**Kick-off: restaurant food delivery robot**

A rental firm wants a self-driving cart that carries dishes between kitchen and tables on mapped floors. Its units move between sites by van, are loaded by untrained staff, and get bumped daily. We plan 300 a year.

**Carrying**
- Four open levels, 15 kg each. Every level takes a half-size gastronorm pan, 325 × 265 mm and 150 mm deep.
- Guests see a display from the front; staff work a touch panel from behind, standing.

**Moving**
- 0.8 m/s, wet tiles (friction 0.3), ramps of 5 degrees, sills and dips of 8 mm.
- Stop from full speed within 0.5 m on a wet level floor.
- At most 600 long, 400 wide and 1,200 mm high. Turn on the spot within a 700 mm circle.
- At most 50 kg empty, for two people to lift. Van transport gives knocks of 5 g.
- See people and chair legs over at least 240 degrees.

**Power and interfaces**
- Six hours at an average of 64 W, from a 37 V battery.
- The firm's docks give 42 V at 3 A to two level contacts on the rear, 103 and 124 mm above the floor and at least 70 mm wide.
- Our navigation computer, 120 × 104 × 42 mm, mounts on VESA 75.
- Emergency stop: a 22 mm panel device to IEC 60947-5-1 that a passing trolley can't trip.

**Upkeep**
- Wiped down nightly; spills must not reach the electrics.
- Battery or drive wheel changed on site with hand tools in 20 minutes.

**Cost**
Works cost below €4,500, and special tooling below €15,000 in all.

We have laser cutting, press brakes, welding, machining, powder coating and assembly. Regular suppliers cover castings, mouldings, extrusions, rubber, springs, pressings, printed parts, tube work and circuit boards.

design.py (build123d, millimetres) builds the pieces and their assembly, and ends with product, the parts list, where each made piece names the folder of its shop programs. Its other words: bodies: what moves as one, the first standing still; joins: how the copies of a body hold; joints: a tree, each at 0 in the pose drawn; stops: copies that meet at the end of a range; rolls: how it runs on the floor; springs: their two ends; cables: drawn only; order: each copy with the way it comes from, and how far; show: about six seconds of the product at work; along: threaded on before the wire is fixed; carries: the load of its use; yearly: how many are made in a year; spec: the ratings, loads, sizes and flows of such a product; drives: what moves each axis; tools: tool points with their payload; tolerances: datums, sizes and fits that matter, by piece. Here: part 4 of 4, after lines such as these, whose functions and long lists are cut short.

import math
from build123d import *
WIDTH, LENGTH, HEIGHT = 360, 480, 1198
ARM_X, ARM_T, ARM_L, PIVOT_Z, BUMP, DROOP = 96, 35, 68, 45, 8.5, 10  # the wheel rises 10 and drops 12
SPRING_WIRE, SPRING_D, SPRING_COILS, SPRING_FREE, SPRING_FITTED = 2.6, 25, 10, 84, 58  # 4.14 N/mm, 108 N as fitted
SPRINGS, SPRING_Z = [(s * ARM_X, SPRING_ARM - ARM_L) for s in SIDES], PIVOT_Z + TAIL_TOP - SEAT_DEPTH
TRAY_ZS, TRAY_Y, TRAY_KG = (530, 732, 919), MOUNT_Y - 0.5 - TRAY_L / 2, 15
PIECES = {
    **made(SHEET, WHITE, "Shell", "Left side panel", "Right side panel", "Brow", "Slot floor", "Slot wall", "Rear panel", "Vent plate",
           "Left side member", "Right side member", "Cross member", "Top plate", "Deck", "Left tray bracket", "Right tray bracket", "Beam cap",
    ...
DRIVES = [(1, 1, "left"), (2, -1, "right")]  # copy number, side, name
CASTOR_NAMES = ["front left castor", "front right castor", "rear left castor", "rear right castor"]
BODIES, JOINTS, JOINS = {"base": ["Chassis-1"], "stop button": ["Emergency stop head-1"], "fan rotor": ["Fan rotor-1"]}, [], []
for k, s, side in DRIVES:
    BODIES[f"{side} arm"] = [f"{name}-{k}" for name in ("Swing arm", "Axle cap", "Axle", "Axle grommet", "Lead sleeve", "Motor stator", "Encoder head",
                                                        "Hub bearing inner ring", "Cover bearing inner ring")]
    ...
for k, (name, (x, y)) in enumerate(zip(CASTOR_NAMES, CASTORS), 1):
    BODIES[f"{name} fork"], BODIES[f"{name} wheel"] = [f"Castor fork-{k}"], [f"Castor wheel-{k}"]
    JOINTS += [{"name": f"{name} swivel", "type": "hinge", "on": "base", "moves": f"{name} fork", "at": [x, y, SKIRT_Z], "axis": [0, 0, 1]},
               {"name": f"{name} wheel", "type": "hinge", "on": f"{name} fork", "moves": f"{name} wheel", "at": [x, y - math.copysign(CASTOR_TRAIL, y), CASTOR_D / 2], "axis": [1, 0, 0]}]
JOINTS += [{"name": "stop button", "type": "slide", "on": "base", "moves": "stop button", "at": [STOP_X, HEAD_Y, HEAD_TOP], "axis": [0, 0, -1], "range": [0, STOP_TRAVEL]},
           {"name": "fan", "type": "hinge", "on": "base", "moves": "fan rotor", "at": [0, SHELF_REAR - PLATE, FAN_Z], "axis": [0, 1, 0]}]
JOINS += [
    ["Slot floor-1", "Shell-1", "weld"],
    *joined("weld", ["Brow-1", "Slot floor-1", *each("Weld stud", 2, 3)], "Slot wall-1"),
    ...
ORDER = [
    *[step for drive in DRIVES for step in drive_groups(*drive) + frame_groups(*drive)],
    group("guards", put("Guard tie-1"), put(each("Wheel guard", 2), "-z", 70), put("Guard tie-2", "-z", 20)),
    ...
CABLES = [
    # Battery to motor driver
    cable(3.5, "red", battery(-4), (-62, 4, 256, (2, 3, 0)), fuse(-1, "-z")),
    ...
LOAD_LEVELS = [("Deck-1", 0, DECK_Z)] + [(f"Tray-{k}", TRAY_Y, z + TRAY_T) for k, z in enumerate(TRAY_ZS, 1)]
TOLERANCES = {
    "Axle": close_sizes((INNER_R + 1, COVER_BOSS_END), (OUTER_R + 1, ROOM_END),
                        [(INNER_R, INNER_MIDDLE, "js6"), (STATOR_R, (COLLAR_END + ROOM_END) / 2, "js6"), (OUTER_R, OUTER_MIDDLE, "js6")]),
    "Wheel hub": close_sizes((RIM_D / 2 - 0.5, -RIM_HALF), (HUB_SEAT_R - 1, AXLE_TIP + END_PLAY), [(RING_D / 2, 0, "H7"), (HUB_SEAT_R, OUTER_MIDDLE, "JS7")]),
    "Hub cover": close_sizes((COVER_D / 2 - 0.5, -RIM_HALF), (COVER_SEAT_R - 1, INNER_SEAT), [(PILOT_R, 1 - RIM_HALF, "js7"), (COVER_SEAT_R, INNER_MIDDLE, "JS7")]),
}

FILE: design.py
product = {
    "name": "Restaurant food delivery robot",
    "yearly": 300,
    "pieces": PIECES,
    "bodies": BODIES,
    "joins": JOINS,
    "joints": JOINTS,
    "stops": [{"joint": f"{side} suspension", "at": end, "between": [f"Swing arm-{k}", f"Stop sleeve-{k}"]} for k, _, side in DRIVES for end in (-DROOP, BUMP)],
    "springs": [{"copy": f"Suspension spring-{k}", "from": [f"{side} arm", [x, y, SPRING_Z]], "to": ["base", [x, y, SPRING_Z + SPRING_FITTED]]}
                for (k, _, side), (x, y) in zip(DRIVES, SPRINGS)],
    # Direct drive. The springs press the tyres down for the laden robot on a wet ramp, and stay under the empty robot's weight; the castors carry the rest.
    # The driver is set to speed up at 0.4 m/s2, on mapped ramps at 0.2, and to brake at 0.8.
    "drives": [{"joint": f"{side} wheel", "by": [f"Motor stator-{k}", f"Motor rotor-{k}"], "rated": 5, "peak": 12, "speed": 660, "brake": False} for k, _, side in DRIVES],
    "rolls": {"along": [0, -1, 0], "wheels": [[f"{side} wheel", f"Tyre-{k}"] for k, _, side in DRIVES] + [[f"{name} wheel", f"Castor wheel-{k}"] for k, name in enumerate(CASTOR_NAMES, 1)]},
    "tools": [{"on": copy, "at": [0, y, z], "payload_kg": TRAY_KG} for copy, y, z in LOAD_LEVELS],
    "carries": [{"on": [copy], "newtons": round(9.81 * TRAY_KG)} for copy, _, _ in LOAD_LEVELS],
    "tolerances": TOLERANCES,
    "cables": CABLES,
    "order": ORDER,
    "show": [{"move": {"rear left castor swivel": 180, "rear right castor swivel": -180, "roll": 100}, "seconds": 1},
             {"move": {"roll": 1100}, "seconds": 2}, {"light": True, "seconds": 0.8},
             {"move": {**{f"{name} swivel": turn for name, turn in zip(CASTOR_NAMES, (180, -180, 0, 0))}, "roll": 1000}, "seconds": 0.8},
             {"move": {"roll": 0}, "seconds": 2}],
    "spec": {"size": [540, WIDTH, HEIGHT], "grams": 44300, "volts": 37, "watts": 64, "run_hours": 6, "mates": [["Navigation computer-1", "VESA 75"]]},
}
